# Folding snare drum stand

**Who and why**
- Drummers who carry their own kit, and schools that set up and clear away every day.
- They want a floor stand that holds a snare drum by its lower hoop, keeps its settings while played, and folds small.

**What it must hold**
- 13 and 14 inch drums: hoops 345 to 370 mm across, drum up to 5 kg and about 140 mm deep.
- A player leaning on it: 200 N down at the centre, or 100 N down at any one hoop support, with no permanent bend.

**Use**
- Lower hoop adjustable from 450 to 600 mm above the floor.
- Tilt at least 25° each way from level, in steps no coarser than 15°.
- No tipping on a level floor at up to 25° of tilt, whichever way the drum leans and however far the feet are spread.
- No setting may creep under playing vibration.
- Every adjustment by hand, without tools.
- Must not mark hoops or floors.

**Carrying**
- Packs without tools into parts no longer than 450 mm.
- Mass 2.5 kg at most.

**Fits with**
- Standard accessory clamps, made for 19.05 mm and 22.2 mm tubes, must fit on the column.
- Looks right beside bright-plated drum hardware, and survives sweat and damp vans.

**Business**
- 20,000 a year.
- Factory cost aim: €14, packed.
- We are a general metal-goods maker with machining, welding, sheet and tube work, casting, forging and surface finishing. Outside suppliers cover plastics, rubber, springs, wood, textiles and standard hardware.

---

## What the drum and player ask

The worst load is 100 N on one hoop support. With a 370 mm hoop, and the basket 38 mm beside the column, the lever is 185 + 38 = 223 mm, which gives 22 N·m with the drum level. Tilted 25.7° that way, with the hoop 184 mm above the bolt, the lever is 223 × cos 25.7° + 184 × sin 25.7° = 281 mm. That gives 28 N·m, and a 5 kg drum adds 7, so the column and tilter see 35 N·m. The 200 N push at the centre tests the height clamp and the legs.

I assume these hand torques: 1.5 N·m on the basket nut, 2 N·m on wing screws and 4 N·m on the tilter handle.

## Layout choices

| Choice | Taken | Rejected, and why |
|---|---|---|
| Legs | Single flat bars and braces | Doubled bars add about 0.4 kg (three legs of 104 g, three braces of 30 g). That takes an estimated 2.3 kg to 2.7 kg, over the limit, and costs more |
| Tilt | Toothed faces | Plain friction faces at 17 mm radius hold 2,500 N × 0.15 × 17 mm = 6.4 N·m, against 35 |
| Basket | Nut on a thread | A slider pushed up by hand and locked is held up with perhaps 100 N; the nut pushes it with about 425 N |
| Height | Nylon liner closed by a screw | A bare screw on the tube holds about 500 N, against 1,570 N, and scratches the plating |
| Post | Beside the column | A post in line with the column can't fold down alongside it |

## A tripod that folds along its tube

The legs pivot on a sliding collar; braces tie them to a fixed collar below. At full spread, the foot lies 136 mm outside the brace joint. Even with all 200 N on one foot, the leg sees 200 × 136 / 132 mm³ = 206 MPa at its rivet hole, below the 235 MPa of S235. The legs are therefore 15.5 × 3.42 mm, on edge.

Slanted heels stop the legs 20° below horizontal, with just over 8 mm left under the lower collar.

Folding lifts the leg collar to 187 mm above the brace pivots. With the collar's top and both sockets, that needs about 233 mm of base tube, so it is 236 mm long. This length also sets how low the drum can go.

## A column that takes accessory clamps

The two tubes are 22.225 × 1.4 mm and 19.05 × 1.2 mm. The upper one sees 35,000 / 255 mm³ = 137 MPa where it is ground for its socket. It travels 144 mm and keeps 50 mm inside the base tube. An acetal plug on its lower end is the second bearing.

The liner is a slit nylon band in a rigid zinc box. An M6 screw at 2 N·m pulls about 2,000 / (0.2 × 6) = 1,670 N, and the band then holds 1,670 × 2π × 0.15 = 1,570 N. The screw draws both lugs onto one wall, so the zinc isn't bent at each setting.

## A tilt that can't slip

Twenty-eight radial teeth give steps of 360 / 28 = 12.9°, so the second step, at 25.7°, just passes the 25° asked. Thirty-six teeth would pass it only at 30°, where the stand can tip. At 17 mm radius, 35 N·m pushes the flanks with 2,060 N and tries to part the faces with 2,060 × tan 30° = 1,190 N. The M8 bolt supplies about 4,000 / (0.2 × 8) = 2,500 N. One and a half turns free 1.9 mm, more than the 1.4 mm teeth, and a spring parts them.

## A basket that centres and stays tight

Three arms pivot on a fixed hub, and links tie them to a slider, so one nut moves all three equally. The thread is Tr 20 × 2. Its lead angle, atan(2 / 19π) = 1.9°, is far below the friction angle, so it locks itself. At 1.5 N·m it pushes with 1,500 / (9.5 × 0.19 + 11.5 × 0.15) = 425 N.

The arms stand on edge in their forks and twist a quarter turn, so that their ends lie flat under the hoop. Partway into the twist, grip gives about 80 MPa and a 100 N knock about 160 MPa. The sum of about 240 MPa rules out S235, so the arms are S355.

The links bulge sideways to pass the hub when folded. On the smallest hoop, a 100 N knock pushes one link with 100 × 145 / 28 = 520 N. On a 9.7 mm offset, that bends 3.42 mm stock with about 190 MPa; the braces' 2.28 mm stock would see 430 MPa, over the 355 of S355.

## Making 20,000 a year

The cost aim favours pressed bars and zinc castings over machined or welded joints. Hub and slider share one outside shape.

| Pieces | Material | Process and what it asks |
|---|---|---|
| Tubes | S355 | Saw, grind seats, polish, plate; stock sizes, lead-ins |
| Legs; braces | S235 | Pierce and blank, braces also stepped; one thickness, holes clear of bends |
| Arms; links | S355 | Blank and form cold; gentle twist, bends of about one thickness or more |
| Collars, hub, slider, height clamp, tilter halves, T handle | Zinc | Die-cast, then bore, drill or tap; draft, forks open along the pull |
| Lock shoe | Zinc | Die-cast, left bare |
| Post | S235 | Turn from thick tube, thread |
| Basket nut | 11SMnPb30 | Turn, thread, drill |
| Nut handles, rivets | C10C | Cold-head; handles brazed into the nut before plating |
| Liner; plug | PA6-GF30; acetal | Injection-mould with slits |
| Feet, tips | EPDM | Mould over cores; slots slightly tight |
| Release spring | Stainless 304 | Coil, closed ends |

The larger metal pieces get nickel and chrome, about 20 µm; the rivets get nickel alone. Press seats and the two cast threads stay bare: the coat would close a thread by 4 × 0.02 = 0.08 mm.

Bought: wing screws, square-neck bolt, thin square nut, washers, spring pins and a grooved stud.

## Order of assembly

1. Press and pin the lower collar on the base tube. Slide on the leg collar with its shoe, fit its screw, then press on the height clamp and drive its stud.
2. Rivet legs and braces; push on the feet.
3. Fit the square nut in the liner, snap the liner into the clamp, and add washer and screw.
4. Screw the brazed nut onto the post; press and pin the post in the tilter head. Add thrust washer, slider and hub; pin the hub.
5. Rivet links and arms; stretch on the tips.
6. Plug the upper tube, pin on the tilter base, join the tilter, and slide the column in.

## Check against the brief

| Target | Verdict |
|---|---|
| 345 to 370 mm hoops | Met; opens to about 400 mm |
| 200 N and 100 N, no set | Not met on the present estimate, and to be tested. The steel sums hold. The tilter base's neck is the weak spot, at an estimated 180 of about 220 MPa with the drum level. In proportion, the tilted load would bring it to 180 × 35 / 22 = 286 MPa, over that limit, so its section must be worked out for that load, and thickened as needed, before release |
| Hoop at 450 to 600 mm | Missed at the bottom: about 510 to 655 mm with legs fully spread and a 370 mm hoop; a 345 mm hoop sits some 25 mm higher. Reaching 450 mm takes a new layout of fold and column, 510 + 25 − 450 = 85 mm lower and with 600 − 450 + 25 = 175 mm of travel instead of 144, perhaps at the cost of spread, of which the tipping limit leaves hardly any to give |
| Tilt 25°, steps of 15° | Met: 2 × 360 / 28 = 25.7° each way, in 12.9° steps. The fully spread stand tips at an estimated 27 to 30°, depending on the hoop, which rules out 10° steps and their 30° setting |
| No tipping at 25° | Missed with legs part spread: with the feet on a 374 mm circle it tips from about 20° between two legs. Fully spread, the estimate is 30° with a 370 mm hoop: the drum's centre, 254 mm above the tilter bolt, is then 38 × cos 30° + 254 × sin 30° = 160 mm out. A 345 mm hoop puts it 25 mm higher, and as far out at 27°, too near the 25.7° step to pass without a trial at 5 kg. The leg lock must hold the standing legs only at full spread, but its shoe grips the plain tube at any height; a lock that engages only there has still to be worked out. Whether the rubber feet can prop unlocked legs short of that has to be tested |
| No creep | To be tested; the teeth lock by shape, the thread and clamps by friction |
| By hand, no tools | Met |
| No marks | To be tested; rubber at hoop and floor |
| Packed parts 450 mm | Met: both under 370 mm |
| 2.5 kg | Met: 2.1 kg nominal, with the pieces adding up nearer 2.3 kg |
| Accessory clamps | Met on both tube sizes; the upper tube is bare only when raised |
| Bright finish, sweat and damp | Plated to match; corrosion to be tested |
| 20,000 a year | Met by choice of process; dies and moulds suit it |
| €14 | Not costed, which must be done before release; single bars, shared shapes and bought hardware serve it |

Other trade-offs:
- A level drum can tip on a slope of 6 to 10°, so the player should spread the legs fully and point one straight downhill.
- The nut takes 20 turns from open to packed, because it also winds the basket shut.
- The liner's lugs see an estimated 60 to 70 of 120 MPa at 2 N·m; first mouldings need an overtightening test.

To the buyer: the model that follows doesn't yet have the leg lock that holds only at full spread, or a tilter neck shown to bear a player leaning on a tilted drum, and can't be released without them. Nor does it go lower than 510 mm, or about 535 mm with a 345 mm hoop. Is that low enough for your drummers, or shall we rework the stand for 450 mm?

design.py (build123d, millimetres) builds the pieces and their assembly, and ends with product, the parts list, where each made piece names the folder of its shop programs. Its other words: bodies: what moves as one, the first standing still; joins: how the copies of a body hold; joints: a tree, each at 0 in the pose drawn; stops: copies that meet at the end of a range; loops: pins that close a linkage; springs: their two ends; order: each copy with the way it comes from, and how far; show: about six seconds of the product at work; along: threaded on before the wire is fixed; carries: the load of its use; yearly: how many are made in a year; spec: the ratings, loads, sizes and flows of such a product; turn: leaves its place by turning; lead: screwed in along its way. Part 1 of 2:

FILE: design.py
"""Folding snare drum stand: single-braced tripod, telescoping column, toothed tilter and three-arm basket."""
from math import acos, copysign, cos, degrees, radians, sin, tan

from build123d import *


# Settings, in degrees
LEG_TURN, CLAMP_TURN, BASKET_TURN, NUT_TURN, HANDLE_TURN = -82, 14, 65, 11, -50
LEG_ANGLE, ARM_ANGLE = 44, 28
LEG_SPREAD, LEG_FOLDED, ARM_FOLDED, TILT_FOLDED, TILT_BACK = 20, 84.5, 85.6, -157, 31  # ends of travel

# Tubes, in the sizes that drum accessory clamps fit
BASE_D, BASE_L, UPPER_D = 22.225, 236, 19.05
UPPER_L, BASE_WALL, UPPER_WALL, OVERLAP = 240, 1.4, 1.2, 50
PLUG_D, PLUG_H, PLUG_L, PLUG_WALL, PLUG_SLIT, BARB_Z = 19.2, 6, 14, 1.8, 6, 11  # it guides the upper tube's end

# Tubes and post are pressed lightly into their sockets, bare metal on bare metal, and then drilled through and pinned
BASE_FIT, UPPER_FIT, TIGHT, LEAD_IN, LEAD_L = 22, 18.8, 0.03, 0.3, 1.5
PIN_D, PIN_L, LONG_PIN_L, STUD_L, STUD_Z = 3, 24, 28, 4, 9  # ISO 8752 spring pins, and an ISO 8746 stud in the height clamp
PLATING = 0.05  # room for it on a tube's diameter
DRAFT, LIGHT_DRAFT = 1.2, 0.7  # degrees on castings and mouldings

# Pivots
PIVOT, FORK_W, FORK_END, FORK_ROOT_H, FORK_END_H = 27, 10, 7.8, 18, 14
RIVET_HEAD_D, RIVET_HEAD_H, TAIL_D, TAIL_H, TAIL_BORE = 9, 2.2, 7.4, 1.1, 3.4
RIVET_D, RIVET_HOLE, TAIL_SINK, RIVET_PLAY, FORK_PLAY = 5, 5.1, 1.5, 0.1, 0.2
FORK_GRIP = FORK_W - 0.08  # setting the rivet draws the cheeks snug on the plated bar

# Flat bars
BAR_T, BRACE_T = 3.42, 2.28  # stock gauges; the links are as thick as the legs and arms, to bear their bulge
LEG_W, LEG_PIVOT, LEG_JOINT = 15.5, 28.5, 80
LEG_KNEE, KNEE_ANGLE, KNEE_R, LEG_TOE = 203, 34, 50, 47
LEG_HEEL, HEEL_ANGLE, LEDGE_REACH = 12.5, 45, 20.4  # the heel's slanted face stops the spread on a ramp in its fork
ARM_W, ARM_JOINT, TWIST_FROM, TWIST_TO, ARM_L = 15, 77.5, 95, 134, 180
ARM_UPTURN, ARM_BEND_R = 34.5, 5.2
STRIP_W, STRIP_L, STRIP_END, STRIP_CORNER, STRIP_BEND_R, LINK_BULGE = 13.5, 108, 7.5, 4, 4, 10.5
LEG_GRIP, ARM_GRIP = (BAR_T + t + RIVET_PLAY for t in (BRACE_T, BAR_T))
BRACE_STEP, LINK_STEP = ((grip + RIVET_PLAY) / 2 for grip in (LEG_GRIP, ARM_GRIP))
BRACE_PATH = [(-STRIP_END, 0), (12, 0), (22, BRACE_STEP), (STRIP_L + STRIP_END, BRACE_STEP)]
LINK_PATH = [(-STRIP_END, 0), (12, 0), (25, -LINK_BULGE), (42, -LINK_BULGE), (60, -LINK_STEP), (STRIP_L + STRIP_END, -LINK_STEP)]

# Rubber
FOOT_TOP, FOOT_T, FOOT_FLARE, SOLE_R, SOLE_CENTRE = 27, 15.5, 9.5, 60, (12, 21)
FOOT_SLOT, STRETCH, PIP_AT, PIP_H = 22, 0.4, 9, 1  # two pips in the slot catch in a hole in the leg
TIP_W, TIP_T, TIP_L, TIP_H, TIP_TAPER, TIP_CROWN = 21.5, 10, 43.5, 37, 1.5, 6.5
TIP_WALL, TIP_LIP = 2.5, 4
RIB_D, RIB_L, RIB_PITCH, RIB_AT = 2.4, 27, 5.5, 23.5

# Collars, heights from their pivots
LOWER_D, LOWER_DOWN, LOWER_UP = 29.5, 13, 10
LOWER_FLOOR, THROAT_D = 2, 19.8  # shoulders for the base tube's ends
COLLAR_D, COLLAR_BORE, COLLAR_DOWN, COLLAR_UP = 29.5, 22.5, 17, 15.5
BEAD_D, BEAD_H, NECK_D, NECK_H = 34, 5, 26, 3
HUB_D, HUB_H, HUB_PIN_Z = 26.5, 21, -2
HUB_BORE, HUB_SEAT, SLIDER_BORE, SLIDER_MOUTH = 19, 18.5, 20, 0.4

# Leg lock: an M6 wing screw runs in the collar's boss, and pushes a shoe by its peg
SCREW_D, SCREW_L, LOCK_BOSS, LOCK_Z = 6, 16, 28.5, 9
SHOE_W, SHOE_H, SHOE_T, SHOE_WRAP, PEG_D, PEG_L = 19.5, 14, 3, 4.6, 4.7, 2.5
SHOE_BACK = BASE_D / 2 + SHOE_T

# Height clamp, heights from its lower edge
CLAMP_H, CLAMP_D, BAND_D, BAND_Z, BAND_EDGE = 38, 28.5, 30.5, 19, 0.7
BOX_REACH, BOX_FRONT, BOX_BACK, SPINE_REACH, SPINE_W, SPINE_H = 25.5, 14.5, 23, 19, 7, 16
LINER_D, LUG_REACH, LUGS_W, LUG_BLEND, LINER_SLIT = 25, 21.5, 21.4, 25, 2.2
CLAMP_SEAT, LINER_H, LINER_BORE, LINER_MOUTH = 16, 17.5, 19.15, 0.6
LINER_PLAY, LUG_PLAY = 0.3, 0.9  # room round the band and before its front lug: let go, it gives way to a bore of 19.4
CLAMP_SCREW_AT, CLAMP_SCREW_L, SCREW_HOLE, CLAMP_WALL = 14.5, 35, 6.6, 3  # an M6 wing screw through the back wall and both lugs
CLAMP_NUT_AT, CLAMP_NUT_W, CLAMP_NUT_T = 7.2, 10, 3.2  # DIN 562 thin square nut in the front lug, seated well away from the bore
LUG_CORE_AT = 5.2  # floor of the core in the rear lug
CATCH_H, CATCH_W, CATCH_RAMP, CATCH_HOLE = 0.7, 2.6, 2.2, 4.5
NICHE_REACH, NICHE_W, NICHE_H = 0.9, 5, 3  # room in the clamp for the stub of the liner's gate, up to 0.5 proud of its lug
GATE_AT = (LUGS_W + LINER_SLIT) / 4
LINER_Z = CLAMP_H - LINER_H
CATCH_Z = LINER_Z + 1.5
CLAMP_SCREW_Z = CLAMP_H - LINER_H / 2
WASHER_AT = BOX_BACK - (LINER_H / 2 - SCREW_D) * tan(radians(LIGHT_DRAFT))

# Tilter, from its bolt
DISC_R, DISC_FACE_R, DISC_T, POST_OFFSET = 20.5, 18, 11, 38
HEAD_SOCKET_D, HEAD_SOCKET_H, BADGE_AT, BADGE_W, BADGE_H = 22.5, 44, 18.5, 18, 21
BASE_SOCKET_D, BASE_SOCKET_TOP, BASE_SOCKET_END, SADDLE_R = 26, 27.5, 56.5, 23
HEAD_BORE, BASE_SEAT, HEAD_PIN_Z, BASE_PIN_Z = 17, 24, 9, -44
DISC_GAP, WELL_R, WELL_DEPTH, WEB_POCKET = 0.1, 15, 7, 7
TEETH, TOOTH_FROM, TOOTH_TO, TOOTH_W, TOOTH_H = 28, 15.5, 19, 2.2, 1.4  # the second step is 25.7 degrees
JOURNAL_D, JOURNAL_L, JOURNAL_PLAY, BOSS_D = 13, 10, 0.2, 18  # the head turns on the base's journal; the bosses centre the spring
BOLT_D, BOLT_L, BOLT_PITCH, BOLT_HOLE = 8, 40, 1.25, 8.2  # DIN 603 M8 bolt
NECK_HOLE, NECK_DEPTH = 8.9, 6  # for its neck, up to 8.58 square
SPRING_D, SPRING_WIRE, SPRING_FREE = 23.5, 1.8, 22
HANDLE_H, HANDLE_D, HANDLE_END_D, HANDLE_SPAN, WING_T, HANDLE_BORE = 24, 14.5, 11.5, 49, 5, 6.8
HANDLE_THREAD, WASHER_T = 19, 1.6
DISC_DRAFTED = DISC_R - DISC_T / 2 * tan(radians(LIGHT_DRAFT))

# Post, heights from the tilter head's socket; its feed thread is Tr 20 x 2, whose crests guide the slider as the plain shank does
POST_D, POST_L = 19.85, 83.5
POST_FOOT, POST_TOP, POST_BORE = 42, 18, 14.3
THREAD_D, THREAD_PITCH, THREAD_ANGLE, THREAD_ROOT_GAP = 20, 2, 30, 0.25
THREAD_L, THREAD_PLAY, RELIEF_D, RELIEF_W = 52.5, 0.1, 17.3, 4.5  # long enough to wind the basket shut
NUT_D, NUT_H, NUT_CHAMFER, NUT_EDGE = 34, 12, 2.5, 0.6
ROD_D, ROD_REACH, ROD_Z = 6.4, 43.5, 6.5
ROD_HOLE, ROD_SEAT = 6.5, 4  # the rods are silver-brazed in
THRUST_D, THRUST_BORE, THRUST_T = 25.9, 20.2, 1.5  # DIN 7603 ring 20 x 26
THRUST_SEAT_D, THRUST_Z = 26.2, 11  # its seat in the nut


def strip_angle(run):
    """Slope of a brace or link whose ends lie run apart in plan."""
    return degrees(acos(run / STRIP_L))


def brace_angle(leg_angle):
    return strip_angle(LEG_PIVOT + LEG_JOINT * cos(radians(leg_angle)) - PIVOT)


def collar_gap(leg_angle):
    """Height of the legs' pivots above the braces' pivots."""
    return LEG_JOINT * sin(radians(leg_angle)) + STRIP_L * sin(radians(brace_angle(leg_angle)))


def link_angle(arm_angle):
    return strip_angle(ARM_JOINT * cos(radians(arm_angle)))


def slider_gap(arm_angle):
    """Height of the arms' pivots above the links' pivots."""
    return STRIP_L * sin(radians(link_angle(arm_angle))) - ARM_JOINT * sin(radians(arm_angle))


# Heights above the floor
FOOT_ON_LEG = Pos(LEG_KNEE, 0, 0) * Rot(0, KNEE_ANGLE - 90, 0) * Pos(0, 0, FOOT_SLOT - LEG_TOE)
COLLAR_Z = SOLE_R - (Rot(0, LEG_ANGLE, 0) * FOOT_ON_LEG * Pos(SOLE_CENTRE[0], 0, SOLE_CENTRE[1])).position.Z
LOWER_Z = COLLAR_Z - collar_gap(LEG_ANGLE)
BASE_Z = LOWER_Z - LOWER_DOWN + LOWER_FLOOR
CLAMP_Z = BASE_Z + BASE_L - CLAMP_SEAT
TILT_Z = 397.5
UPPER_Z = TILT_Z - BASE_SOCKET_END + BASE_SEAT - UPPER_L
POST_Z = TILT_Z + HEAD_SOCKET_H / 2
HUB_Z = POST_Z + POST_L + HUB_H / 2
SLIDER_Z = HUB_Z - slider_gap(ARM_ANGLE)
NUT_Z = SLIDER_Z - HUB_H / 2 - THRUST_T - THRUST_Z
NUT_THREAD_START = (THREAD_PITCH * (0.5 + NUT_TURN / 360) + POST_Z - NUT_Z) % THREAD_PITCH

# Seats on the tubes, each from an end of the tube inward
BASE_ENDS = [(0, LOWER_Z + LOWER_UP - BASE_Z + 0.3), (BASE_L, BASE_L - CLAMP_SEAT - 0.3)]
UPPER_ENDS = [(UPPER_L, UPPER_L - BASE_SEAT - 0.3)]
CLAMP_ON_TUBE = Pos(0, 0, CLAMP_Z - BASE_Z) * Rot(0, 0, CLAMP_TURN - LEG_TURN)

UP = (Align.CENTER, Align.CENTER, Align.MIN)
DOWN = (Align.CENTER, Align.CENTER, Align.MAX)
OUTWARD = (Align.MIN, Align.CENTER)
THIRDS = [Rot(0, 0, 120 * k) for k in range(3)]


def rounded(*corners):
    """A face through the corners (x, y) or (x, y, radius)."""
    with BuildSketch() as outline:
        with BuildLine():
            Polyline(*[corner[:2] for corner in corners], close=True)
        make_face()
        for x, y, radius in (corner for corner in corners if len(corner) == 3):
            fillet(outline.vertices().sort_by_distance((x, y, 0))[0], radius)
    return outline.sketch


def drilled(start, direction, d, depth):
    """The room that a twist drill takes."""
    with BuildPart(Plane(start, z_dir=direction)) as room:
        Cylinder(d / 2, depth, align=UP)
        with Locations((0, 0, depth)):
            Cone(d / 2, 0, 0.3 * d, align=UP)
    return room.part


def downward(z):
    return Plane((0, 0, z), x_dir=(1, 0, 0), z_dir=(0, 0, -1))


def ring(d, bore, length):
    with BuildPart() as tube:
        Cylinder(d / 2, length, align=UP)
        Hole(bore / 2)
    return tube.part


def seat_profile(fit, end, shoulder):
    """Points (r, z) of a seat that is pressed into a bore of that fit, from its lead-in inward."""
    r = (fit + TIGHT) / 2
    return [(r - LEAD_IN, end), (r, end + copysign(LEAD_L, shoulder - end)), (r, shoulder)]


def tube_body(d, wall, length, fit, seats):
    with BuildPart() as tube:
        add(ring(d, d - 2 * wall, length))
        with BuildSketch(Plane.XZ):
            for end, shoulder in seats:
                add(rounded(*seat_profile(fit, end, shoulder), (d, shoulder), (d, end)))
        revolve(axis=Axis.Z, mode=Mode.SUBTRACT)
    return tube.part


def stud_hole():
    return drilled((0, CLAMP_D / 2, STUD_Z), (0, -1, 0), PIN_D, 2 * STUD_L)


def make_base_tube():
    with BuildPart() as tube:
        add(tube_body(BASE_D, BASE_WALL, BASE_L, BASE_FIT, BASE_ENDS))
        with Locations(Plane.YZ), Locations((0, LOWER_Z - BASE_Z)):
            Hole(PIN_D / 2)
        add(CLAMP_ON_TUBE * stud_hole(), mode=Mode.SUBTRACT)
    return tube.part


def make_upper_tube():
    with BuildPart() as tube:
        add(tube_body(UPPER_D, UPPER_WALL, UPPER_L, UPPER_FIT, UPPER_ENDS))
        with Locations(Plane.YZ), Locations((0, BARB_Z), (0, TILT_Z + BASE_PIN_Z - UPPER_Z)):
            Hole(PIN_D / 2)
    return tube.part


def plug_core():
    """The plug's hollow, and the slit that makes two springy arms of its shank."""
    with BuildPart() as core:
        with BuildSketch(downward(PLUG_L)):
            Circle(UPPER_D / 2 - UPPER_WALL - PLUG_WALL + 0.3)
        extrude(amount=PLUG_L + PLUG_H - PLUG_WALL, taper=DRAFT)
        fillet(core.edges().sort_by(Axis.Z)[0], 1)
        with BuildSketch(Plane.XZ):
            add(rounded((-PLUG_SLIT / 2, PLUG_L), (0.5 - PLUG_SLIT / 2, 2, 2), (PLUG_SLIT / 2 - 0.5, 2, 2), (PLUG_SLIT / 2, PLUG_L)))
        extrude(amount=PLUG_D, both=True)
    return core.part


def make_tube_plug():
    """The column's second bearing: its head passes the liner and runs in the base tube. Two barbs snap into the upper tube."""
    bore = UPPER_D - 2 * UPPER_WALL
    shank, root, crest = seat_profile(bore, PLUG_L, 0)[::-1], bore / 2 - 0.1, bore / 2 + CATCH_H
    with BuildPart() as plug:
        with BuildSketch(Plane.XZ):
            add(rounded((0, -PLUG_H), (PLUG_D / 2, -PLUG_H, 2), (PLUG_D / 2, 0, 0.3), *shank, (0, PLUG_L)))
        revolve(axis=Axis.Z)
        with BuildSketch(Plane.XZ.shift_origin((0, 0, BARB_Z))):
            Polygon((-crest, -1.1), (crest, -1.1), (crest, -0.6), (root, 1.1), (-root, 1.1), (-crest, -0.6), align=None)
        extrude(amount=0.9, both=True)
        add(plug_core(), mode=Mode.SUBTRACT)
    return plug.part


def forked_body(d, down, up, pivot, bar, root):
    """A boss with three forks for bars of that thickness, drafted both ways from the plane of the pivots."""
    r, end = d / 2, pivot + FORK_END
    with BuildPart() as body:
        with BuildSketch() as plan:
            Circle(r)
            with PolarLocations(0, 3):
                Rectangle(end, FORK_W, align=OUTWARD)
            fillet(plan.vertices().sort_by_distance((0, 0, 0))[:6], 2)
            with PolarLocations(root, 3):
                RectangleRounded(end, bar + FORK_PLAY, 0.5, align=OUTWARD, mode=Mode.SUBTRACT)
        extrude(amount=down + 1, taper=DRAFT)
        mirror(about=Plane.XY)
        with BuildSketch(Plane.XZ):
            lower, upper = ([(0, s * h), (r - 0.8, s * h), (r + 0.8, s * FORK_ROOT_H / 2), (end + 0.5, s * FORK_END_H / 2, 4)]
                            for s, h in ((-1, down), (1, up)))
            add(rounded(*lower, *reversed(upper)))
        revolve(axis=Axis.Z, mode=Mode.INTERSECT)
    return body.part


def rivet_holes(pivot):
    return [third * drilled((pivot, FORK_W, 0), (0, -1, 0), RIVET_HOLE, 2 * FORK_W) for third in THIRDS]


def lower_collar_body():
    return forked_body(LOWER_D, LOWER_DOWN, LOWER_UP, PIVOT, BRACE_T, LOWER_D / 2)


def make_lower_collar():
    with BuildPart() as collar:
        add(lower_collar_body())
        Hole(THROAT_D / 2)
        with Locations((0, 0, LOWER_FLOOR - LOWER_DOWN)):
            Cylinder(BASE_FIT / 2, BASE_L, align=UP, mode=Mode.SUBTRACT)
        add(rivet_holes(PIVOT), mode=Mode.SUBTRACT)
        add(drilled((-LOWER_D / 2, 0, 0), (1, 0, 0), PIN_D, LOWER_D + 0.3), mode=Mode.SUBTRACT)
    return collar.part


def collar_reliefs():
    """Grooves in the leg collar's bore, which thin the wall behind each ramp."""
    with BuildPart() as grooves:
        with BuildSketch(Plane.XY.offset(-COLLAR_DOWN)), PolarLocations(COLLAR_BORE / 2 - 0.5, 3):
            RectangleRounded(4, 6, 1.2)
        extrude(amount=COLLAR_DOWN + 5, taper=LIGHT_DRAFT)
    return grooves.part


def leg_collar_body():
    root, slope = BEAD_D / 2 + 0.4, radians(LEG_SPREAD + HEEL_ANGLE)
    ledge = [(r, (LEG_PIVOT - r) * tan(slope) - LEG_W / 2 / cos(slope)) for r in (LEDGE_REACH, root - 1)]
    with BuildPart() as body:
        add(forked_body(COLLAR_D, COLLAR_DOWN - 2, COLLAR_UP - 2, LEG_PIVOT, BAR_T, root))
        with BuildSketch(*[Plane(third * Plane.XZ.location) for third in THIRDS]):
            Polygon(*ledge, (root - 1, -2.2), (LEDGE_REACH - 0.1, -2), align=None)
        extrude(amount=BAR_T, both=True)
        # Beads and neck
        with BuildSketch(Plane.XZ):
            lower, upper = ([(0, z), (BEAD_D / 2, z, 1.5), (BEAD_D / 2, z + BEAD_H, 1.5)] for z in (-COLLAR_DOWN, COLLAR_UP - BEAD_H))
            add(rounded(*lower, (0, BEAD_H - COLLAR_DOWN)))
            add(rounded(*upper, (NECK_D / 2 + 0.3, COLLAR_UP, 0.5), (NECK_D / 2, COLLAR_UP + NECK_H, 0.8), (0, COLLAR_UP + NECK_H)))
        revolve(axis=Axis.Z)
        # Boss for the lock screw, cored on both sides of it, with a pocket for the shoe
        with BuildPart():
            with BuildSketch():
                add(rounded((-2, 14), (-LOCK_BOSS, 12.5, 8), (-LOCK_BOSS, -12.5, 8), (-2, -14)))
            extrude(amount=COLLAR_UP, taper=DRAFT)
            split(bisect_by=Plane.XY.rotated((0, DRAFT, 0)))
        with BuildSketch(Plane.YZ.offset(-LOCK_BOSS)), Locations((0, COLLAR_UP / 2)), GridLocations(16.5, 0, 2, 1):
            SlotOverall(10, 4.5, rotation=90)
        extrude(amount=LOCK_BOSS - SHOE_BACK - 4.5, taper=3, mode=Mode.SUBTRACT)
        with BuildSketch(downward(COLLAR_UP + NECK_H)), Locations((-SHOE_BACK - 0.6, 0)):
            RectangleRounded(SHOE_W - 2, SHOE_W + 1, 1.5, align=OUTWARD)
        extrude(amount=COLLAR_UP + NECK_H - LOCK_Z + SHOE_H / 2 + 0.2, taper=DRAFT, mode=Mode.SUBTRACT)
        add(collar_reliefs(), mode=Mode.SUBTRACT)
    return body.part


def make_leg_collar():
    with BuildPart() as collar:
        add(leg_collar_body())
        Hole(COLLAR_BORE / 2)
        add(rivet_holes(LEG_PIVOT), mode=Mode.SUBTRACT)
        add(drilled((-LOCK_BOSS, 0, LOCK_Z), (1, 0, 0), SCREW_D, LOCK_BOSS), mode=Mode.SUBTRACT)
    return collar.part


def make_lock_shoe():
    """Spreads the lock screw's push. Its peg goes into the screw's hole from inside, and the base tube keeps it there."""
    cradle = (BASE_D + PLATING) / 2
    with BuildPart() as shoe:
        with BuildSketch(downward(0)):
            RectangleRounded(SHOE_H, SHOE_W, 1.5)
        extrude(amount=SHOE_T + SHOE_WRAP, taper=DRAFT)
        with Locations(Plane.YZ), Locations((0, -SHOE_T - cradle)):
            Hole(cradle)
        Cone(PEG_D / 2, PEG_D / 2 - 0.1, PEG_L, align=UP)
    return shoe.part


def hub_body():
    """The outside of both hub and slider."""
    return forked_body(HUB_D, HUB_H / 2, HUB_H / 2, PIVOT, BAR_T, HUB_D / 2)


def make_slider():
    with BuildPart() as slider:
        add(hub_body())
        Hole(SLIDER_BORE / 2)
        chamfer(slider.edges(Select.LAST).filter_by(GeomType.CIRCLE), SLIDER_MOUTH)
        add(rivet_holes(PIVOT), mode=Mode.SUBTRACT)
    return slider.part


def make_hub():
    with BuildPart() as hub:
        add(hub_body())
        with Locations((0, 0, -HUB_H / 2)):
            Cylinder(HUB_BORE / 2, HUB_SEAT, align=UP, mode=Mode.SUBTRACT)
        add(rivet_holes(PIVOT), mode=Mode.SUBTRACT)
        add(drilled((-HUB_D / 2, 0, HUB_PIN_Z), (1, 0, 0), PIN_D, HUB_D), mode=Mode.SUBTRACT)
    return hub.part

def leg_outline():
    """Corners (x, y, radius) of the leg, from its pivot."""
    w = LEG_W / 2
    mitre, chin = (w * tan(radians(angle / 2)) for angle in (KNEE_ANGLE, HEEL_ANGLE))
    heel = [(-5, w, STRIP_CORNER), (-LEG_HEEL, (LEG_HEEL - chin) * tan(radians(HEEL_ANGLE)) - w, 1.8), (-chin, -w, w)]
    toe = [Vector(LEG_KNEE, 0) + Vector(LEG_TOE, y).rotate(Axis.Z, -KNEE_ANGLE) for y in (-w, w)]
    return [*heel, (LEG_KNEE - mitre, -w, KNEE_R - w), *[(p.X, p.Y, 2) for p in toe], (LEG_KNEE + mitre, w, KNEE_R + w)]


def leg_holes():
    pip = (FOOT_ON_LEG * Pos(0, 0, -PIP_AT)).position
    return [(0, 0), (LEG_JOINT, 0), (pip.X, pip.Z)]


def make_leg():
    with BuildPart() as leg:
        with BuildSketch(Plane.XZ):
            add(rounded(*leg_outline()))
            with Locations(*leg_holes()):
                Circle(RIVET_HOLE / 2, mode=Mode.SUBTRACT)
        extrude(amount=BAR_T / 2, both=True)
    return leg.part

def stepped_strip(path, thickness):
    with BuildPart() as strip:
        with BuildLine():
            FilletPolyline(*path, radius=STRIP_BEND_R + thickness / 2)
        with BuildSketch(Plane.YZ.offset(-STRIP_END)):
            Rectangle(thickness, STRIP_W)
        sweep()
        ends = strip.edges().filter_by(Axis.Y).group_by(Axis.X)
        fillet(ends[0] + ends[-1], STRIP_CORNER)
        with Locations(Plane.XZ), Locations((0, 0), (STRIP_L, 0)):
            Hole(RIVET_HOLE / 2)
    return strip.part


def make_brace():
    return stepped_strip(BRACE_PATH, BRACE_T)


def make_link():
    """Its bulge passes the hub's fork when the basket is folded."""
    return stepped_strip(LINK_PATH, BAR_T)


def upturn(length, width, thickness):
    """The end of an arm: a flat bar that runs along x to the origin and turns up there."""
    with BuildPart() as bar:
        with BuildLine(Plane.XZ):
            FilletPolyline((-length, 0), (0, 0), (0, ARM_UPTURN), radius=ARM_BEND_R)
        with BuildSketch(Plane.YZ.offset(-length)):
            Rectangle(width, thickness)
        sweep()
    return bar.part


def make_arm():
    with BuildPart() as arm:
        with BuildSketch(Plane.XZ):
            RectangleRounded(2 * STRIP_END, ARM_W, STRIP_CORNER)
            Rectangle(TWIST_FROM, ARM_W, align=OUTWARD)
            with Locations((0, 0), (ARM_JOINT, 0)):
                Circle(RIVET_HOLE / 2, mode=Mode.SUBTRACT)
        extrude(amount=BAR_T / 2, both=True)
        # Quarter twist
        section = arm.faces().sort_by(Axis.X)[-1]
        add(Solid.extrude_linear_with_rotation(section, section.center(), (TWIST_TO - TWIST_FROM, 0, 0), 90))
        add(Pos(ARM_L, 0, 0) * upturn(ARM_L - TWIST_TO, ARM_W, BAR_T))
    return arm.part


def make_foot():
    top, low = FOOT_TOP / 2, FOOT_TOP / 2 + SOLE_R * tan(radians(FOOT_FLARE))
    with BuildPart() as foot:
        with BuildSketch(Plane.XZ) as side:
            Polygon((-low, -SOLE_R), (low, -SOLE_R), (top, 0), (-top, 0), align=None)
            with Locations(SOLE_CENTRE):
                Circle(SOLE_R, mode=Mode.INTERSECT)
            fillet(side.vertices().sort_by(Axis.Y)[:2], 5)
        extrude(amount=FOOT_T / 2, both=True)
        fillet(foot.edges(), 1)
        Box(LEG_W - STRETCH, BAR_T - STRETCH, FOOT_SLOT, align=DOWN, mode=Mode.SUBTRACT)
        with Locations(*[Plane((0, s * (BAR_T - STRETCH) / 2, -PIP_AT), z_dir=(0, -s, 0)) for s in (1, -1)]):
            Cone(RIVET_D / 2, RIVET_D / 2 - 0.5, PIP_H, align=UP)
    return foot.part


def make_tip():
    t, slack = TIP_T / 2, TIP_T / 2 - TIP_WALL
    with BuildPart() as tip:
        with BuildSketch(Plane.XZ):
            add(rounded((-TIP_L, -t), (t, -t, 3), (t, TIP_H), (-t, TIP_H), (-t - TIP_TAPER, t, 3.5), (-TIP_L, t)))
        extrude(amount=TIP_W / 2, both=True)
        fillet(tip.edges().filter_by(Axis.X).group_by(Axis.Z)[-1], TIP_CROWN)
        fillet(tip.edges().filter_by(Axis.X).filter_by_position(Axis.Z, -TIP_T, TIP_T), 1.5)
        # The hoop rests on three ribs
        with BuildPart(Plane.YZ.offset(-RIB_AT)) as ribs:
            with Locations((0, t - 0.2)), GridLocations(RIB_PITCH, 0, 3, 1):
                Cylinder(RIB_D / 2, RIB_L)
            fillet(ribs.edges().filter_by(GeomType.CIRCLE), 0.8)
        # It grips the arm by its lip and edges; the rest is eased to slip round the bend
        add(upturn(TIP_L, ARM_W - STRETCH, BAR_T - STRETCH), mode=Mode.SUBTRACT)
        with BuildSketch(Plane.XZ):
            add(rounded((TIP_LIP - TIP_L, -slack), (slack, -slack, ARM_BEND_R), (slack, ARM_UPTURN), (-slack, ARM_UPTURN),
                        (-slack - TIP_TAPER, slack, ARM_BEND_R), (TIP_LIP - TIP_L, slack)))
        extrude(amount=ARM_W / 2 - 1, both=True, mode=Mode.SUBTRACT)
    return tip.part


def rivet_body(length, grip):
    """Domed head above z = 0, and a shank that is hollow from just inside the grip."""
    with BuildPart() as rivet:
        with BuildSketch(Plane.XZ):
            with BuildLine():
                side = Polyline((0, RIVET_HEAD_H), (0, TAIL_SINK - grip), (TAIL_BORE / 2, TAIL_SINK - grip), (TAIL_BORE / 2, -length),
                                (RIVET_D / 2, -length), (RIVET_D / 2, 0), (RIVET_HEAD_D / 2, 0), (RIVET_HEAD_D / 2, 0.5))
                TangentArc(side @ 0, side @ 1, tangent=(1, 0))
            make_face()
        revolve(axis=Axis.Z)
    return rivet.part


def set_rivet(grip):
    """Semi-tubular rivet, its tail rolled over so that the joint still turns."""
    with BuildPart() as rivet:
        add(rivet_body(grip, grip))
        with BuildSketch(Plane.XZ):
            add(Pos(0, -grip) * rounded((TAIL_BORE / 2, 0), (TAIL_BORE / 2, -TAIL_H, 0.9), (TAIL_D / 2, -TAIL_H, 0.9), (TAIL_D / 2, 0)))
        revolve(axis=Axis.Z)
    return rivet.part


def make_fork_rivet():
    return set_rivet(FORK_GRIP)


def make_leg_rivet():
    return set_rivet(LEG_GRIP)


def make_arm_rivet():
    return set_rivet(ARM_GRIP)


def liner_plan(d, reach, front_gap=0):
    """The band blended into its lugs, with +y to the front."""
    with BuildSketch() as plan:
        Circle(d / 2)
        with Locations((0, front_gap / 2)):
            RectangleRounded(reach, LUGS_W + front_gap, 1.5, align=OUTWARD)
        fillet(plan.vertices().filter_by_position(Axis.X, 1, d / 2), LUG_BLEND)
    return plan.sketch


def clamp_pockets():
    """The liner's seat, drafted like the liner, whose rear lug lies flat on its wall; and a core in the screw's boss."""
    with BuildPart() as rooms:
        with BuildSketch(downward(CLAMP_H)):
            add(liner_plan(LINER_D, LUG_REACH + LINER_PLAY, LUG_PLAY))
        extrude(amount=LINER_H, taper=DRAFT)
        # A niche faces the gate on the rear lug's end
        with BuildSketch(downward(CLAMP_H)), Locations((LUG_REACH, -GATE_AT)):
            RectangleRounded(2 * NICHE_REACH, NICHE_W, 0.5)
        extrude(amount=NICHE_H, taper=DRAFT)
        with BuildSketch(downward(CLAMP_H)), Locations((CLAMP_SCREW_AT, -(LUGS_W / 2 + BOX_BACK) / 2)):
            RectangleRounded(SCREW_HOLE + 2, BOX_BACK - LUGS_W / 2 - 2 * CLAMP_WALL, 1)
        extrude(amount=LINER_H - 1, taper=DRAFT)
    return rooms.part


def height_clamp_body():
    r, cheek = CLAMP_D / 2, SCREW_D + 1
    with BuildPart() as body:
        with BuildSketch(downward(CLAMP_H)) as band:
            Circle(BAND_D / 2)
            Polygon((0, BOX_FRONT), (3, -BOX_FRONT + 1), (CLAMP_SCREW_AT - cheek, -BOX_BACK), (CLAMP_SCREW_AT + cheek, -BOX_BACK),
                    (BOX_REACH, -BOX_FRONT), (BOX_REACH, BOX_FRONT), align=None)
            fillet(band.vertices(), 1.5)
        extrude(amount=CLAMP_H - BAND_Z, taper=LIGHT_DRAFT)
        fillet(body.edges().group_by(Axis.Z)[-1], BAND_EDGE)
        with BuildSketch(downward(CLAMP_H - BAND_EDGE)), Locations((-SPINE_REACH, 0)):
            RectangleRounded(SPINE_REACH, SPINE_W, 2, align=OUTWARD)
        extrude(amount=SPINE_H, taper=DRAFT)
        # Socket for the base tube
        with BuildSketch(Plane.XZ):
            add(rounded((0, 0), (r - 1.2, 0, 0.6), (r - 0.25, 6, 12), (r, BAND_Z), (0, BAND_Z)))
        revolve(axis=Axis.Z)
        add(clamp_pockets(), mode=Mode.SUBTRACT)
    return body.part


def make_height_clamp():
    with BuildPart() as clamp:
        add(height_clamp_body())
        Hole(THROAT_D / 2)
        Cylinder(BASE_FIT / 2, CLAMP_SEAT, align=UP, mode=Mode.SUBTRACT)
        add(stud_hole(), mode=Mode.SUBTRACT)
        add(drilled((0, BAND_D / 2, CATCH_Z), (0, -1, 0), CATCH_HOLE, 4), mode=Mode.SUBTRACT)
        add(drilled((CLAMP_SCREW_AT, BOX_BACK, CLAMP_SCREW_Z), (0, -1, 0), SCREW_HOLE, BOX_BACK), mode=Mode.SUBTRACT)
    return clamp.part


def make_liner():
    """A slit band with a straight bore. The clamp screw draws its front lug toward the rear one, and that onto the clamp's wall."""
    r, bore = (LINER_D - LINER_PLAY) / 2, LINER_BORE / 2
    foot = r - LINER_H * tan(radians(DRAFT))
    with BuildPart() as liner:
        with BuildSketch(downward(LINER_H)):
            add(liner_plan(2 * r, LUG_REACH))
        extrude(amount=LINER_H, taper=DRAFT)
        Hole(bore)
        chamfer(liner.edges(Select.LAST).filter_by(GeomType.CIRCLE), LINER_MOUTH)
        with BuildSketch():
            Rectangle(LUG_REACH + 2, LINER_SLIT, align=OUTWARD)
        extrude(amount=LINER_H, taper=LIGHT_DRAFT, mode=Mode.SUBTRACT)
        # The front lug's pocket holds the nut, and the clamp's wall shuts it in; the rear lug is cored round the screw
        with BuildSketch(Plane.XZ.offset(CLAMP_NUT_AT)), Locations((CLAMP_SCREW_AT, LINER_H / 2)):
            RectangleRounded(CLAMP_NUT_W + 0.3, CLAMP_NUT_W + 0.3, 0.4)
        extrude(amount=LUGS_W / 2, taper=-LIGHT_DRAFT, mode=Mode.SUBTRACT)
        with BuildSketch(Plane.ZX.offset(LUG_CORE_AT)), Locations((LINER_H / 2, CLAMP_SCREW_AT)):
            Circle(SCREW_HOLE / 2 + 1)
        extrude(amount=LUGS_W / 2, taper=-DRAFT, mode=Mode.SUBTRACT)
        with Locations(Plane.XZ), Locations((CLAMP_SCREW_AT, LINER_H / 2)):
            Hole(SCREW_HOLE / 2)
        # Its ramped catch snaps into a hole in the clamp, and the tube then keeps it there
        with BuildSketch(Plane.YZ):
            Polygon((foot - 1, 0), (foot, 0), (foot + CATCH_H, CATCH_RAMP), (foot + CATCH_H, 3), (foot - 1, 3), align=None)
        extrude(amount=CATCH_W / 2, both=True)
    return liner.part


def tilter_cheek(face_r, crease_r, web=0):
    """A bevelled disc from y = 0 toward -y with a ring-shaped well for the spring, drawn out along -x if it has a web."""
    with BuildPart() as cheek:
        with BuildSketch():
            add(rounded((0, -DISC_GAP), (0, -DISC_T), (DISC_FACE_R, -DISC_T, 1), (crease_r, -DISC_T / 2), (face_r, -DISC_GAP)))
        revolve(axis=Axis.Y)
        if web:
            split(bisect_by=Plane.YZ)
            extrude(cheek.faces().sort_by(Axis.X)[0], amount=web)
        with BuildSketch():
            add(rounded((BOSS_D / 2, 0), (BOSS_D / 2 + 0.3, -WELL_DEPTH, 0.5), (WELL_R - 0.4, -WELL_DEPTH, 1), (WELL_R, 0)))
        revolve(axis=Axis.Y, mode=Mode.SUBTRACT)
    return cheek.part


def journal(d, length):
    """A drafted round from the tilter base's face toward -y; the journal and its bore taper alike."""
    with BuildPart() as cone:
        with BuildSketch(Plane.XZ.offset(-DISC_GAP)):
            Circle(d / 2)
        extrude(amount=length + DISC_GAP, taper=DRAFT)
    return cone.part


def teeth(inner, outer, height):
    """Radial 60 degree ridges that stand on the tilter head's face, toward +y."""
    crest = TOOTH_W / 2 - height * tan(radians(30))
    with BuildPart() as tooth:
        with BuildSketch(Plane.YZ.offset(inner)), Locations((-DISC_GAP, 0)):
            Polygon((0, -TOOTH_W / 2), (height, -crest), (height, crest), (0, TOOTH_W / 2), align=None)
        extrude(amount=outer - inner)
    return [Rot(0, 360 / TEETH * k, 0) * tooth.part for k in range(TEETH)]


def tilter_head_body():
    with BuildPart() as body:
        add(tilter_cheek(DISC_DRAFTED, DISC_R, POST_OFFSET))
        with BuildPart(Plane((-POST_OFFSET, -DISC_T / 2, 0))) as socket:
            Cylinder(HEAD_SOCKET_D / 2, HEAD_SOCKET_H)
            fillet(socket.edges().sort_by(Axis.Z)[0], 1.2)
            fillet(socket.edges().sort_by(Axis.Z)[-1], 0.6)
        # Badge panel
        with BuildSketch(Plane.ZX.offset(-DISC_T)), Locations((0, -BADGE_AT)):
            RectangleRounded(BADGE_H, BADGE_W, 0.8)
        extrude(amount=0.7, taper=12, mode=Mode.SUBTRACT)
        # The web is cored from behind
        with BuildSketch(Plane.XZ) as pocket:
            with Locations((HEAD_SOCKET_D / 2 - POST_OFFSET + 0.2, 0)):
                Rectangle(DISC_R, 2 * DISC_FACE_R - 2, align=OUTWARD)
            Circle(DISC_R - 0.5, mode=Mode.SUBTRACT)
            fillet(pocket.vertices().filter_by(lambda v: abs(v.Y) > 1), 1.5)
        extrude(amount=WEB_POCKET, taper=3, mode=Mode.SUBTRACT)
        fillet(body.edges(Select.LAST).group_by(Axis.Y)[0], 0.6)
        add(teeth(TOOTH_FROM, TOOTH_TO, TOOTH_H))
        add(journal(JOURNAL_D + JOURNAL_PLAY, DISC_T), mode=Mode.SUBTRACT)
    return body.part


def make_tilter_head():
    with BuildPart() as head:
        add(tilter_head_body())
        with Locations((-POST_OFFSET, -DISC_T / 2, 0)):
            Hole(HEAD_BORE / 2)
        add(drilled((-POST_OFFSET - HEAD_SOCKET_D / 2, -DISC_T / 2, HEAD_PIN_Z), (1, 0, 0), PIN_D, PIN_L), mode=Mode.SUBTRACT)
    return head.part


def neck_core():
    """Hollows the neck from inside the socket."""
    with BuildPart() as core:
        with BuildSketch(Plane.XY.offset(BASE_SEAT - BASE_SOCKET_END - 1)), Locations((0, 4.8)):
            SlotOverall(11.5, 4.6)
        extrude(amount=BASE_SOCKET_END - BASE_SEAT - WELL_R - 2, taper=2)
        fillet(core.edges().group_by(Axis.Z)[-1], 1)
    return core.part


def tilter_base_body():
    r, neck = BASE_SOCKET_D / 2, BASE_SOCKET_TOP + 4
    with BuildPart() as body:
        with BuildSketch(Plane.XZ):
            add(rounded((0, -BASE_SOCKET_END), (r - 1.2, -BASE_SOCKET_END, 0.6), (r, 9 - BASE_SOCKET_END, 12), (r, -DISC_R), (0, -DISC_R)))
        revolve(axis=Axis.Z)
        # The socket's top falls away to both sides, to let the head swing
        with BuildSketch(Plane.XY.offset(-BASE_SOCKET_TOP - SADDLE_R)):
            Polygon((0, -2 * r), (SADDLE_R - 1, -2 * r), (SADDLE_R, 0), (SADDLE_R - 1, 2 * r), (0, 2 * r), align=None)
        revolve(axis=Axis((0, 0, -BASE_SOCKET_TOP - SADDLE_R), (0, 1, 0)), mode=Mode.INTERSECT)
        # Half-round neck and disc
        with BuildSketch(Plane.XY.offset(-neck)):
            Circle(r - 0.5)
            with Locations((0, DISC_GAP)):
                Rectangle(2 * r, DISC_T - 0.7, align=(Align.CENTER, Align.MIN), mode=Mode.INTERSECT)
        extrude(amount=neck - WELL_R + 4)
        Cylinder(WELL_R + 1, 2 * DISC_T, rotation=(90, 0, 0), mode=Mode.SUBTRACT)
        add(tilter_cheek(DISC_R, DISC_DRAFTED), rotation=(0, 0, 180))
        # The grooves are deeper than the teeth, which therefore seat on their flanks
        add([neck_core(), *teeth(WELL_R - 0.5, TOOTH_TO + 0.3, TOOTH_H + 0.2)], mode=Mode.SUBTRACT)
        # Hollow journal, and the square hole that keys the bolt
        add(journal(JOURNAL_D, JOURNAL_L))
        fillet(body.edges(Select.LAST).sort_by(Axis.Y)[-1], 0.4)
        with BuildSketch(Plane.XZ.offset(-DISC_T)):
            Rectangle(NECK_HOLE, NECK_HOLE)
        extrude(amount=NECK_DEPTH, taper=DRAFT, mode=Mode.SUBTRACT)
        with BuildSketch(Plane.XZ.offset(NECK_DEPTH - DISC_T)):
            Circle(BOLT_HOLE / 2)
        extrude(amount=DISC_T + JOURNAL_L, taper=-DRAFT, mode=Mode.SUBTRACT)
    return body.part


def make_tilter_base():
    with BuildPart() as base:
        add(tilter_base_body())
        with Locations(downward(-BASE_SOCKET_END)):
            Hole(UPPER_FIT / 2, BASE_SEAT)
        with Locations(Plane.YZ), Locations((0, BASE_PIN_Z)):
            Hole(PIN_D / 2)
    return base.part


def t_handle_body():
    tip = HANDLE_SPAN / 2
    with BuildPart() as body:
        with BuildSketch(Plane.XZ):
            add(rounded((0, 9), (tip, 13, 3), (tip, HANDLE_H + 1, 3), (0, HANDLE_H - 2)))
            mirror(about=Plane.YZ)
        extrude(amount=WING_T / 2, both=True)
        fillet(body.edges().filter_by(Axis.Y, reverse=True), 1.2)
        with BuildSketch(Plane.XZ):
            add(rounded((0, 0), (HANDLE_D / 2, 0, 0.5), (HANDLE_END_D / 2, HANDLE_H, 0.8), (0, HANDLE_H)))
        revolve(axis=Axis.Z)
    return body.part


def make_t_handle():
    with BuildPart() as handle:
        add(t_handle_body())
        Hole(HANDLE_BORE / 2)
        Cylinder(BOLT_D / 2, HANDLE_THREAD, align=UP, mode=Mode.SUBTRACT)
    return handle.part


def groove_width(depth):
    """Width of the thread's groove, that far below the pitch line."""
    return THREAD_PITCH / 2 + THREAD_PLAY - 2 * depth * tan(radians(THREAD_ANGLE / 2))


def thread_groove(side, start, length):
    """The groove, turn by turn: side is -1 on the post and 1 in the nut."""
    r, deep = (THREAD_D - THREAD_PITCH / 2) / 2, THREAD_PITCH / 4 + THREAD_ROOT_GAP
    with BuildPart() as turn:
        with BuildLine():
            Helix(THREAD_PITCH, THREAD_PITCH, r)
        with BuildSketch(Plane.XZ):
            add(rounded(*[(r + side * d, s * groove_width(d) / 2) for d, s in ((deep, -1), (deep, 1), (-deep, 1), (-deep, -1))]))
        sweep(is_frenet=True)
    return [Pos(0, 0, start + k * THREAD_PITCH) * turn.part for k in range(-2, int(length / THREAD_PITCH) + 2)]


def make_post():
    r, end, run_out = POST_D / 2, POST_L + POST_TOP, THREAD_L - RELIEF_W
    with BuildPart() as post:
        with BuildSketch(Plane.YZ):
            Polygon((POST_BORE / 2, -POST_FOOT), *seat_profile(HEAD_BORE, -POST_FOOT, 0), (r - 0.6, 0), (r, 0.6), (r, run_out),
                    (RELIEF_D / 2, run_out), (RELIEF_D / 2, THREAD_L), (r - LEAD_IN, THREAD_L), (r, THREAD_L + LEAD_L),
                    (r, POST_L), *seat_profile(HUB_BORE, end, POST_L)[::-1], (POST_BORE / 2, end), align=None)
        revolve(axis=Axis.Z)
        add(thread_groove(-1, 0, run_out - THREAD_PITCH), mode=Mode.SUBTRACT)
        with Locations(Pos(0, 0, TILT_Z + HEAD_PIN_Z - POST_Z), Pos(0, 0, HUB_Z + HUB_PIN_Z - POST_Z) * Rot(0, 0, BASKET_TURN)):
            with Locations(Plane.YZ):
                Hole(PIN_D / 2)
    return post.part


def make_basket_nut():
    with BuildPart() as nut:
        Cylinder(NUT_D / 2, NUT_H, align=UP, rotation=(0, 0, 90))
        chamfer(nut.edges().sort_by(Axis.Z)[0], NUT_CHAMFER)
        chamfer(nut.edges().sort_by(Axis.Z)[-1], NUT_EDGE)
        with Locations((0, 0, NUT_H)):
            Hole(THRUST_SEAT_D / 2, NUT_H - THRUST_Z)
        Cylinder((THREAD_D - THREAD_PITCH) / 2, NUT_H, align=UP, rotation=(0, 0, 90), mode=Mode.SUBTRACT)
        chamfer(nut.edges(Select.LAST).filter_by(GeomType.CIRCLE), NUT_EDGE)
        add(thread_groove(1, NUT_THREAD_START, THRUST_Z), mode=Mode.SUBTRACT)
        add([drilled((s * NUT_D / 2, 0, ROD_Z), (-s, 0, 0), ROD_HOLE, ROD_SEAT) for s in (1, -1)], mode=Mode.SUBTRACT)
    return nut.part

def make_nut_handle():
    length = ROD_REACH - NUT_D / 2
    with BuildPart() as rod:
        with BuildSketch(Plane.XZ):
            add(rounded((0, -ROD_SEAT), (ROD_D / 2, -ROD_SEAT, 0.3), (ROD_D / 2, length, 1), (0, length)))
        revolve(axis=Axis.Z)
    return rod.part


def make_release_spring():
    return ring(SPRING_D, SPRING_D - 2 * SPRING_WIRE, 2 * WELL_DEPTH)


def make_wing_screw(length):
    """DIN 316, M6."""
    with BuildPart() as screw:
        with BuildSketch(Plane.XZ):
            add(rounded((4, 1), (18, 9, 4), (12, 18, 4), (3, 6)))
            mirror(about=Plane.YZ)
        extrude(amount=1.2, both=True)
        Cone(5.5, 4.5, 7, align=UP)
        Cylinder(SCREW_D / 2, length, align=DOWN)
        chamfer(screw.edges().sort_by(Axis.Z)[0], 0.6)
    return screw.part


def make_nut():
    """DIN 562, M6."""
    with BuildPart() as nut:
        Box(CLAMP_NUT_W, CLAMP_NUT_W, CLAMP_NUT_T, align=DOWN)
        Hole(SCREW_D / 2)
    return nut.part


def make_drive_stud():
    """ISO 8746, 3 x 4."""
    with BuildPart() as stud:
        Cylinder(2.6, 1.8, align=UP)
        fillet(stud.edges().sort_by(Axis.Z)[-1], 1.6)
        Cylinder(PIN_D / 2, STUD_L, align=DOWN)
    return stud.part

def make_tilter_bolt():
    """DIN 603, M8."""
    with BuildPart() as bolt:
        with BuildSketch(Plane.XZ):
            with BuildLine():
                side = Polyline((0, 4.5), (0, -BOLT_L), (BOLT_D / 2, -BOLT_L), (BOLT_D / 2, 0), (10, 0), (10, 0.8))
                TangentArc(side @ 0, side @ 1, tangent=(1, 0))
            make_face()
        revolve(axis=Axis.Z)
        Box(BOLT_D, BOLT_D, 5, align=DOWN)
    return bolt.part


# Places
TRIPOD = Rot(0, 0, LEG_TURN)
POST = Pos(-POST_OFFSET, -DISC_T / 2, 0)
BASKET = POST * Rot(0, 0, BASKET_TURN)
LEGS = [TRIPOD * third * Pos(LEG_PIVOT, 0, COLLAR_Z) * Rot(0, LEG_ANGLE, 0) for third in THIRDS]
BRACES = [TRIPOD * third * Pos(PIVOT, 0, LOWER_Z) * Rot(0, -brace_angle(LEG_ANGLE), 0) for third in THIRDS]
ARMS = [BASKET * third * Pos(PIVOT, 0, HUB_Z) * Rot(0, -ARM_ANGLE, 0) for third in THIRDS]
LINKS = [BASKET * third * Pos(PIVOT, 0, SLIDER_Z) * Rot(0, -link_angle(ARM_ANGLE), 0) for third in THIRDS]
ALONG_X, ALONG_Y = Rot(0, 90, 0), Rot(-90, 0, 0)
LOCK = TRIPOD * Pos(0, 0, COLLAR_Z + LOCK_Z) * Rot(0, -90, 0)
CLAMP = Pos(0, 0, CLAMP_Z) * Rot(0, 0, CLAMP_TURN)
CLAMP_SCREW = CLAMP * Pos(CLAMP_SCREW_AT, 0, CLAMP_SCREW_Z) * ALONG_Y * Rot(0, 0, 90)
BOLT = Pos(0, 0, TILT_Z) * ALONG_Y
HANDLE = Pos(0, -DISC_T, TILT_Z) * Rot(90, 0, 0) * Rot(0, 0, HANDLE_TURN)
NUT = POST * Pos(0, 0, NUT_Z) * Rot(0, 0, NUT_TURN)

if __name__ == "__main__":
    leg, brace, foot, arm, link, tip = make_leg(), make_brace(), make_foot(), make_arm(), make_link(), make_tip()
    fork_rivet, leg_rivet, arm_rivet = make_fork_rivet(), make_leg_rivet(), make_arm_rivet()
    nut_handle, pin = make_nut_handle(), ring(PIN_D, 1.8, PIN_L)
    assembly = Compound(children=[
        TRIPOD * Pos(0, 0, BASE_Z) * make_base_tube(),  # Base tube-1
        TRIPOD * Pos(0, 0, LOWER_Z) * make_lower_collar(),  # Lower collar-1
        TRIPOD * Pos(-LONG_PIN_L / 2, 0, LOWER_Z) * ALONG_X * ring(PIN_D, 1.8, LONG_PIN_L),  # Long spring pin-1
        TRIPOD * Pos(0, 0, COLLAR_Z) * make_leg_collar(),  # Leg collar-1
        LOCK * Pos(0, 0, SHOE_BACK) * make_lock_shoe(),  # Lock shoe-1
        LOCK * Pos(0, 0, SHOE_BACK + PEG_L + SCREW_L) * make_wing_screw(SCREW_L),  # Wing screw-1
        *[place * leg for place in LEGS],  # Leg
        *[place * FOOT_ON_LEG * foot for place in LEGS],  # Foot
        *[place * brace for place in BRACES],  # Brace
        CLAMP * make_height_clamp(),  # Height clamp-1
        CLAMP * Pos(0, CLAMP_D / 2 - 0.15, STUD_Z) * ALONG_Y * make_drive_stud(),  # Drive stud-1
        CLAMP * Pos(0, 0, LINER_Z) * make_liner(),  # Liner-1
        CLAMP_SCREW * Pos(0, 0, -CLAMP_NUT_AT) * make_nut(),  # Nut-1
        CLAMP_SCREW * Pos(0, 0, WASHER_AT) * ring(12, 6.4, WASHER_T),  # Clamp washer-1
        CLAMP_SCREW * Pos(0, 0, WASHER_AT + WASHER_T) * make_wing_screw(CLAMP_SCREW_L),  # Clamp screw-1
        Pos(0, 0, UPPER_Z) * make_upper_tube(),  # Upper tube-1
        Pos(0, 0, UPPER_Z) * make_tube_plug(),  # Tube plug-1
        Pos(0, 0, TILT_Z) * make_tilter_base(),  # Tilter base-1
        Pos(-PIN_L / 2, 0, TILT_Z + BASE_PIN_Z) * ALONG_X * pin,  # Spring pin-1
        Pos(0, 0, TILT_Z) * make_tilter_head(),  # Tilter head-1
        BOLT * Pos(0, 0, DISC_T) * make_tilter_bolt(),  # Tilter bolt-1
        BOLT * Pos(0, 0, -WELL_DEPTH) * make_release_spring(),  # Release spring-1
        HANDLE * ring(16, 8.4, WASHER_T),  # Tilter washer-1
        HANDLE * Pos(0, 0, WASHER_T) * make_t_handle(),  # T handle-1
        POST * Pos(0, 0, POST_Z) * make_post(),  # Post-1
        POST * Pos(-HEAD_SOCKET_D / 2, 0, TILT_Z + HEAD_PIN_Z) * ALONG_X * pin,  # Spring pin-2
        NUT * make_basket_nut(),  # Basket nut-1
        *[NUT * Rot(0, 0, a) * Pos(NUT_D / 2, 0, ROD_Z) * ALONG_X * nut_handle for a in (0, 180)],  # Nut handle
        NUT * Pos(0, 0, THRUST_Z) * ring(THRUST_D, THRUST_BORE, THRUST_T),  # Thrust washer-1
        BASKET * Pos(0, 0, SLIDER_Z) * make_slider(),  # Slider-1
        BASKET * Pos(0, 0, HUB_Z) * make_hub(),  # Hub-1
        BASKET * Pos(-PIN_L / 2, 0, HUB_Z + HUB_PIN_Z) * ALONG_X * pin,  # Spring pin-3
        *[place * arm for place in ARMS],  # Arm
        *[place * Pos(ARM_L, 0, 0) * tip for place in ARMS],  # Tip
        *[place * link for place in LINKS],  # Link
        *[place * Pos(0, FORK_GRIP / 2, 0) * ALONG_Y * fork_rivet for place in LEGS + BRACES + ARMS + LINKS],  # Fork rivet
        *[place * Pos(LEG_JOINT, LEG_GRIP - BAR_T / 2, 0) * ALONG_Y * leg_rivet for place in LEGS],  # Leg rivet
        *[place * Pos(ARM_JOINT, BAR_T / 2, 0) * ALONG_Y * arm_rivet for place in ARMS],  # Arm rivet
    ])


def at(place, x=0, y=0, z=0):
    return list((place * Pos(x, y, z)).position)


def way(place, x=0, y=0, z=0):
    return list(Vector(at(place, x, y, z)) - place.position)


def three(name, first=1):
    return [f"{name}-{first + k}" for k in range(3)]


def made(material, finish, *names, **more):
    return {name: {"folder": name.lower().replace(" ", "_"), "material": material, "finish": finish, **more} for name in names}


def thread(male, d, pitch, start, end):
    return [{"male": male, "d": d, "pitch": pitch, "from": [0, 0, start], "to": [0, 0, end]}]


def bought_screw(name, d, pitch, length, threaded):
    return {"bought": f"{name} M{d}x{length}", "material": "steel", "finish": "nickel",
            "threads": thread(True, d, pitch, threaded - length, -length)}


def joint(name, kind, on, moves, point, axis, **more):
    return {"name": name, "type": kind, "on": on, "moves": moves, "at": point, "axis": axis, **more}


def hinges(name, on, places):
    return [joint(f"{name} {n}", "hinge", on, f"{name} {n}", at(p), way(p, y=1)) for n, p in enumerate(places, 1)]


def loops(bar, strip, places):
    return [{"between": [f"{bar} {n}", f"{strip} {n}"], "at": at(p, STRIP_L), "axis": way(p, y=1)} for n, p in enumerate(places, 1)]


def put(copy, origin, travel):
    return {"put": [copy], "from": origin, "travel": travel}


def put_three(name, first, places, travel, **origin):
    return [put(copy, way(p, **origin), travel) for copy, p in zip(three(name, first), places)]


ABOVE, BELOW, FRONT, BEHIND, LEFT = [0, 0, 1], [0, 0, -1], [0, -1, 0], [0, 1, 0], [-1, 0, 0]
SPREAD, FOLDED = (collar_gap(a) - collar_gap(LEG_ANGLE) for a in (LEG_SPREAD, LEG_FOLDED))
LOWEST, HIGHEST = CLAMP_Z + CLAMP_H - TILT_Z + BASE_SOCKET_END, BASE_Z + BASE_L - UPPER_Z - OVERLAP
PACKED = slider_gap(ARM_ANGLE) - slider_gap(ARM_FOLDED)
NUT_DOWN, NUT_UP = (travel * 360 / THREAD_PITCH for travel in (POST_Z - NUT_Z, PACKED))
UNDONE = 540
PARTED = UNDONE / 360 * BOLT_PITCH

product = {
    "name": "Snare drum stand",
    "yearly": 20000,
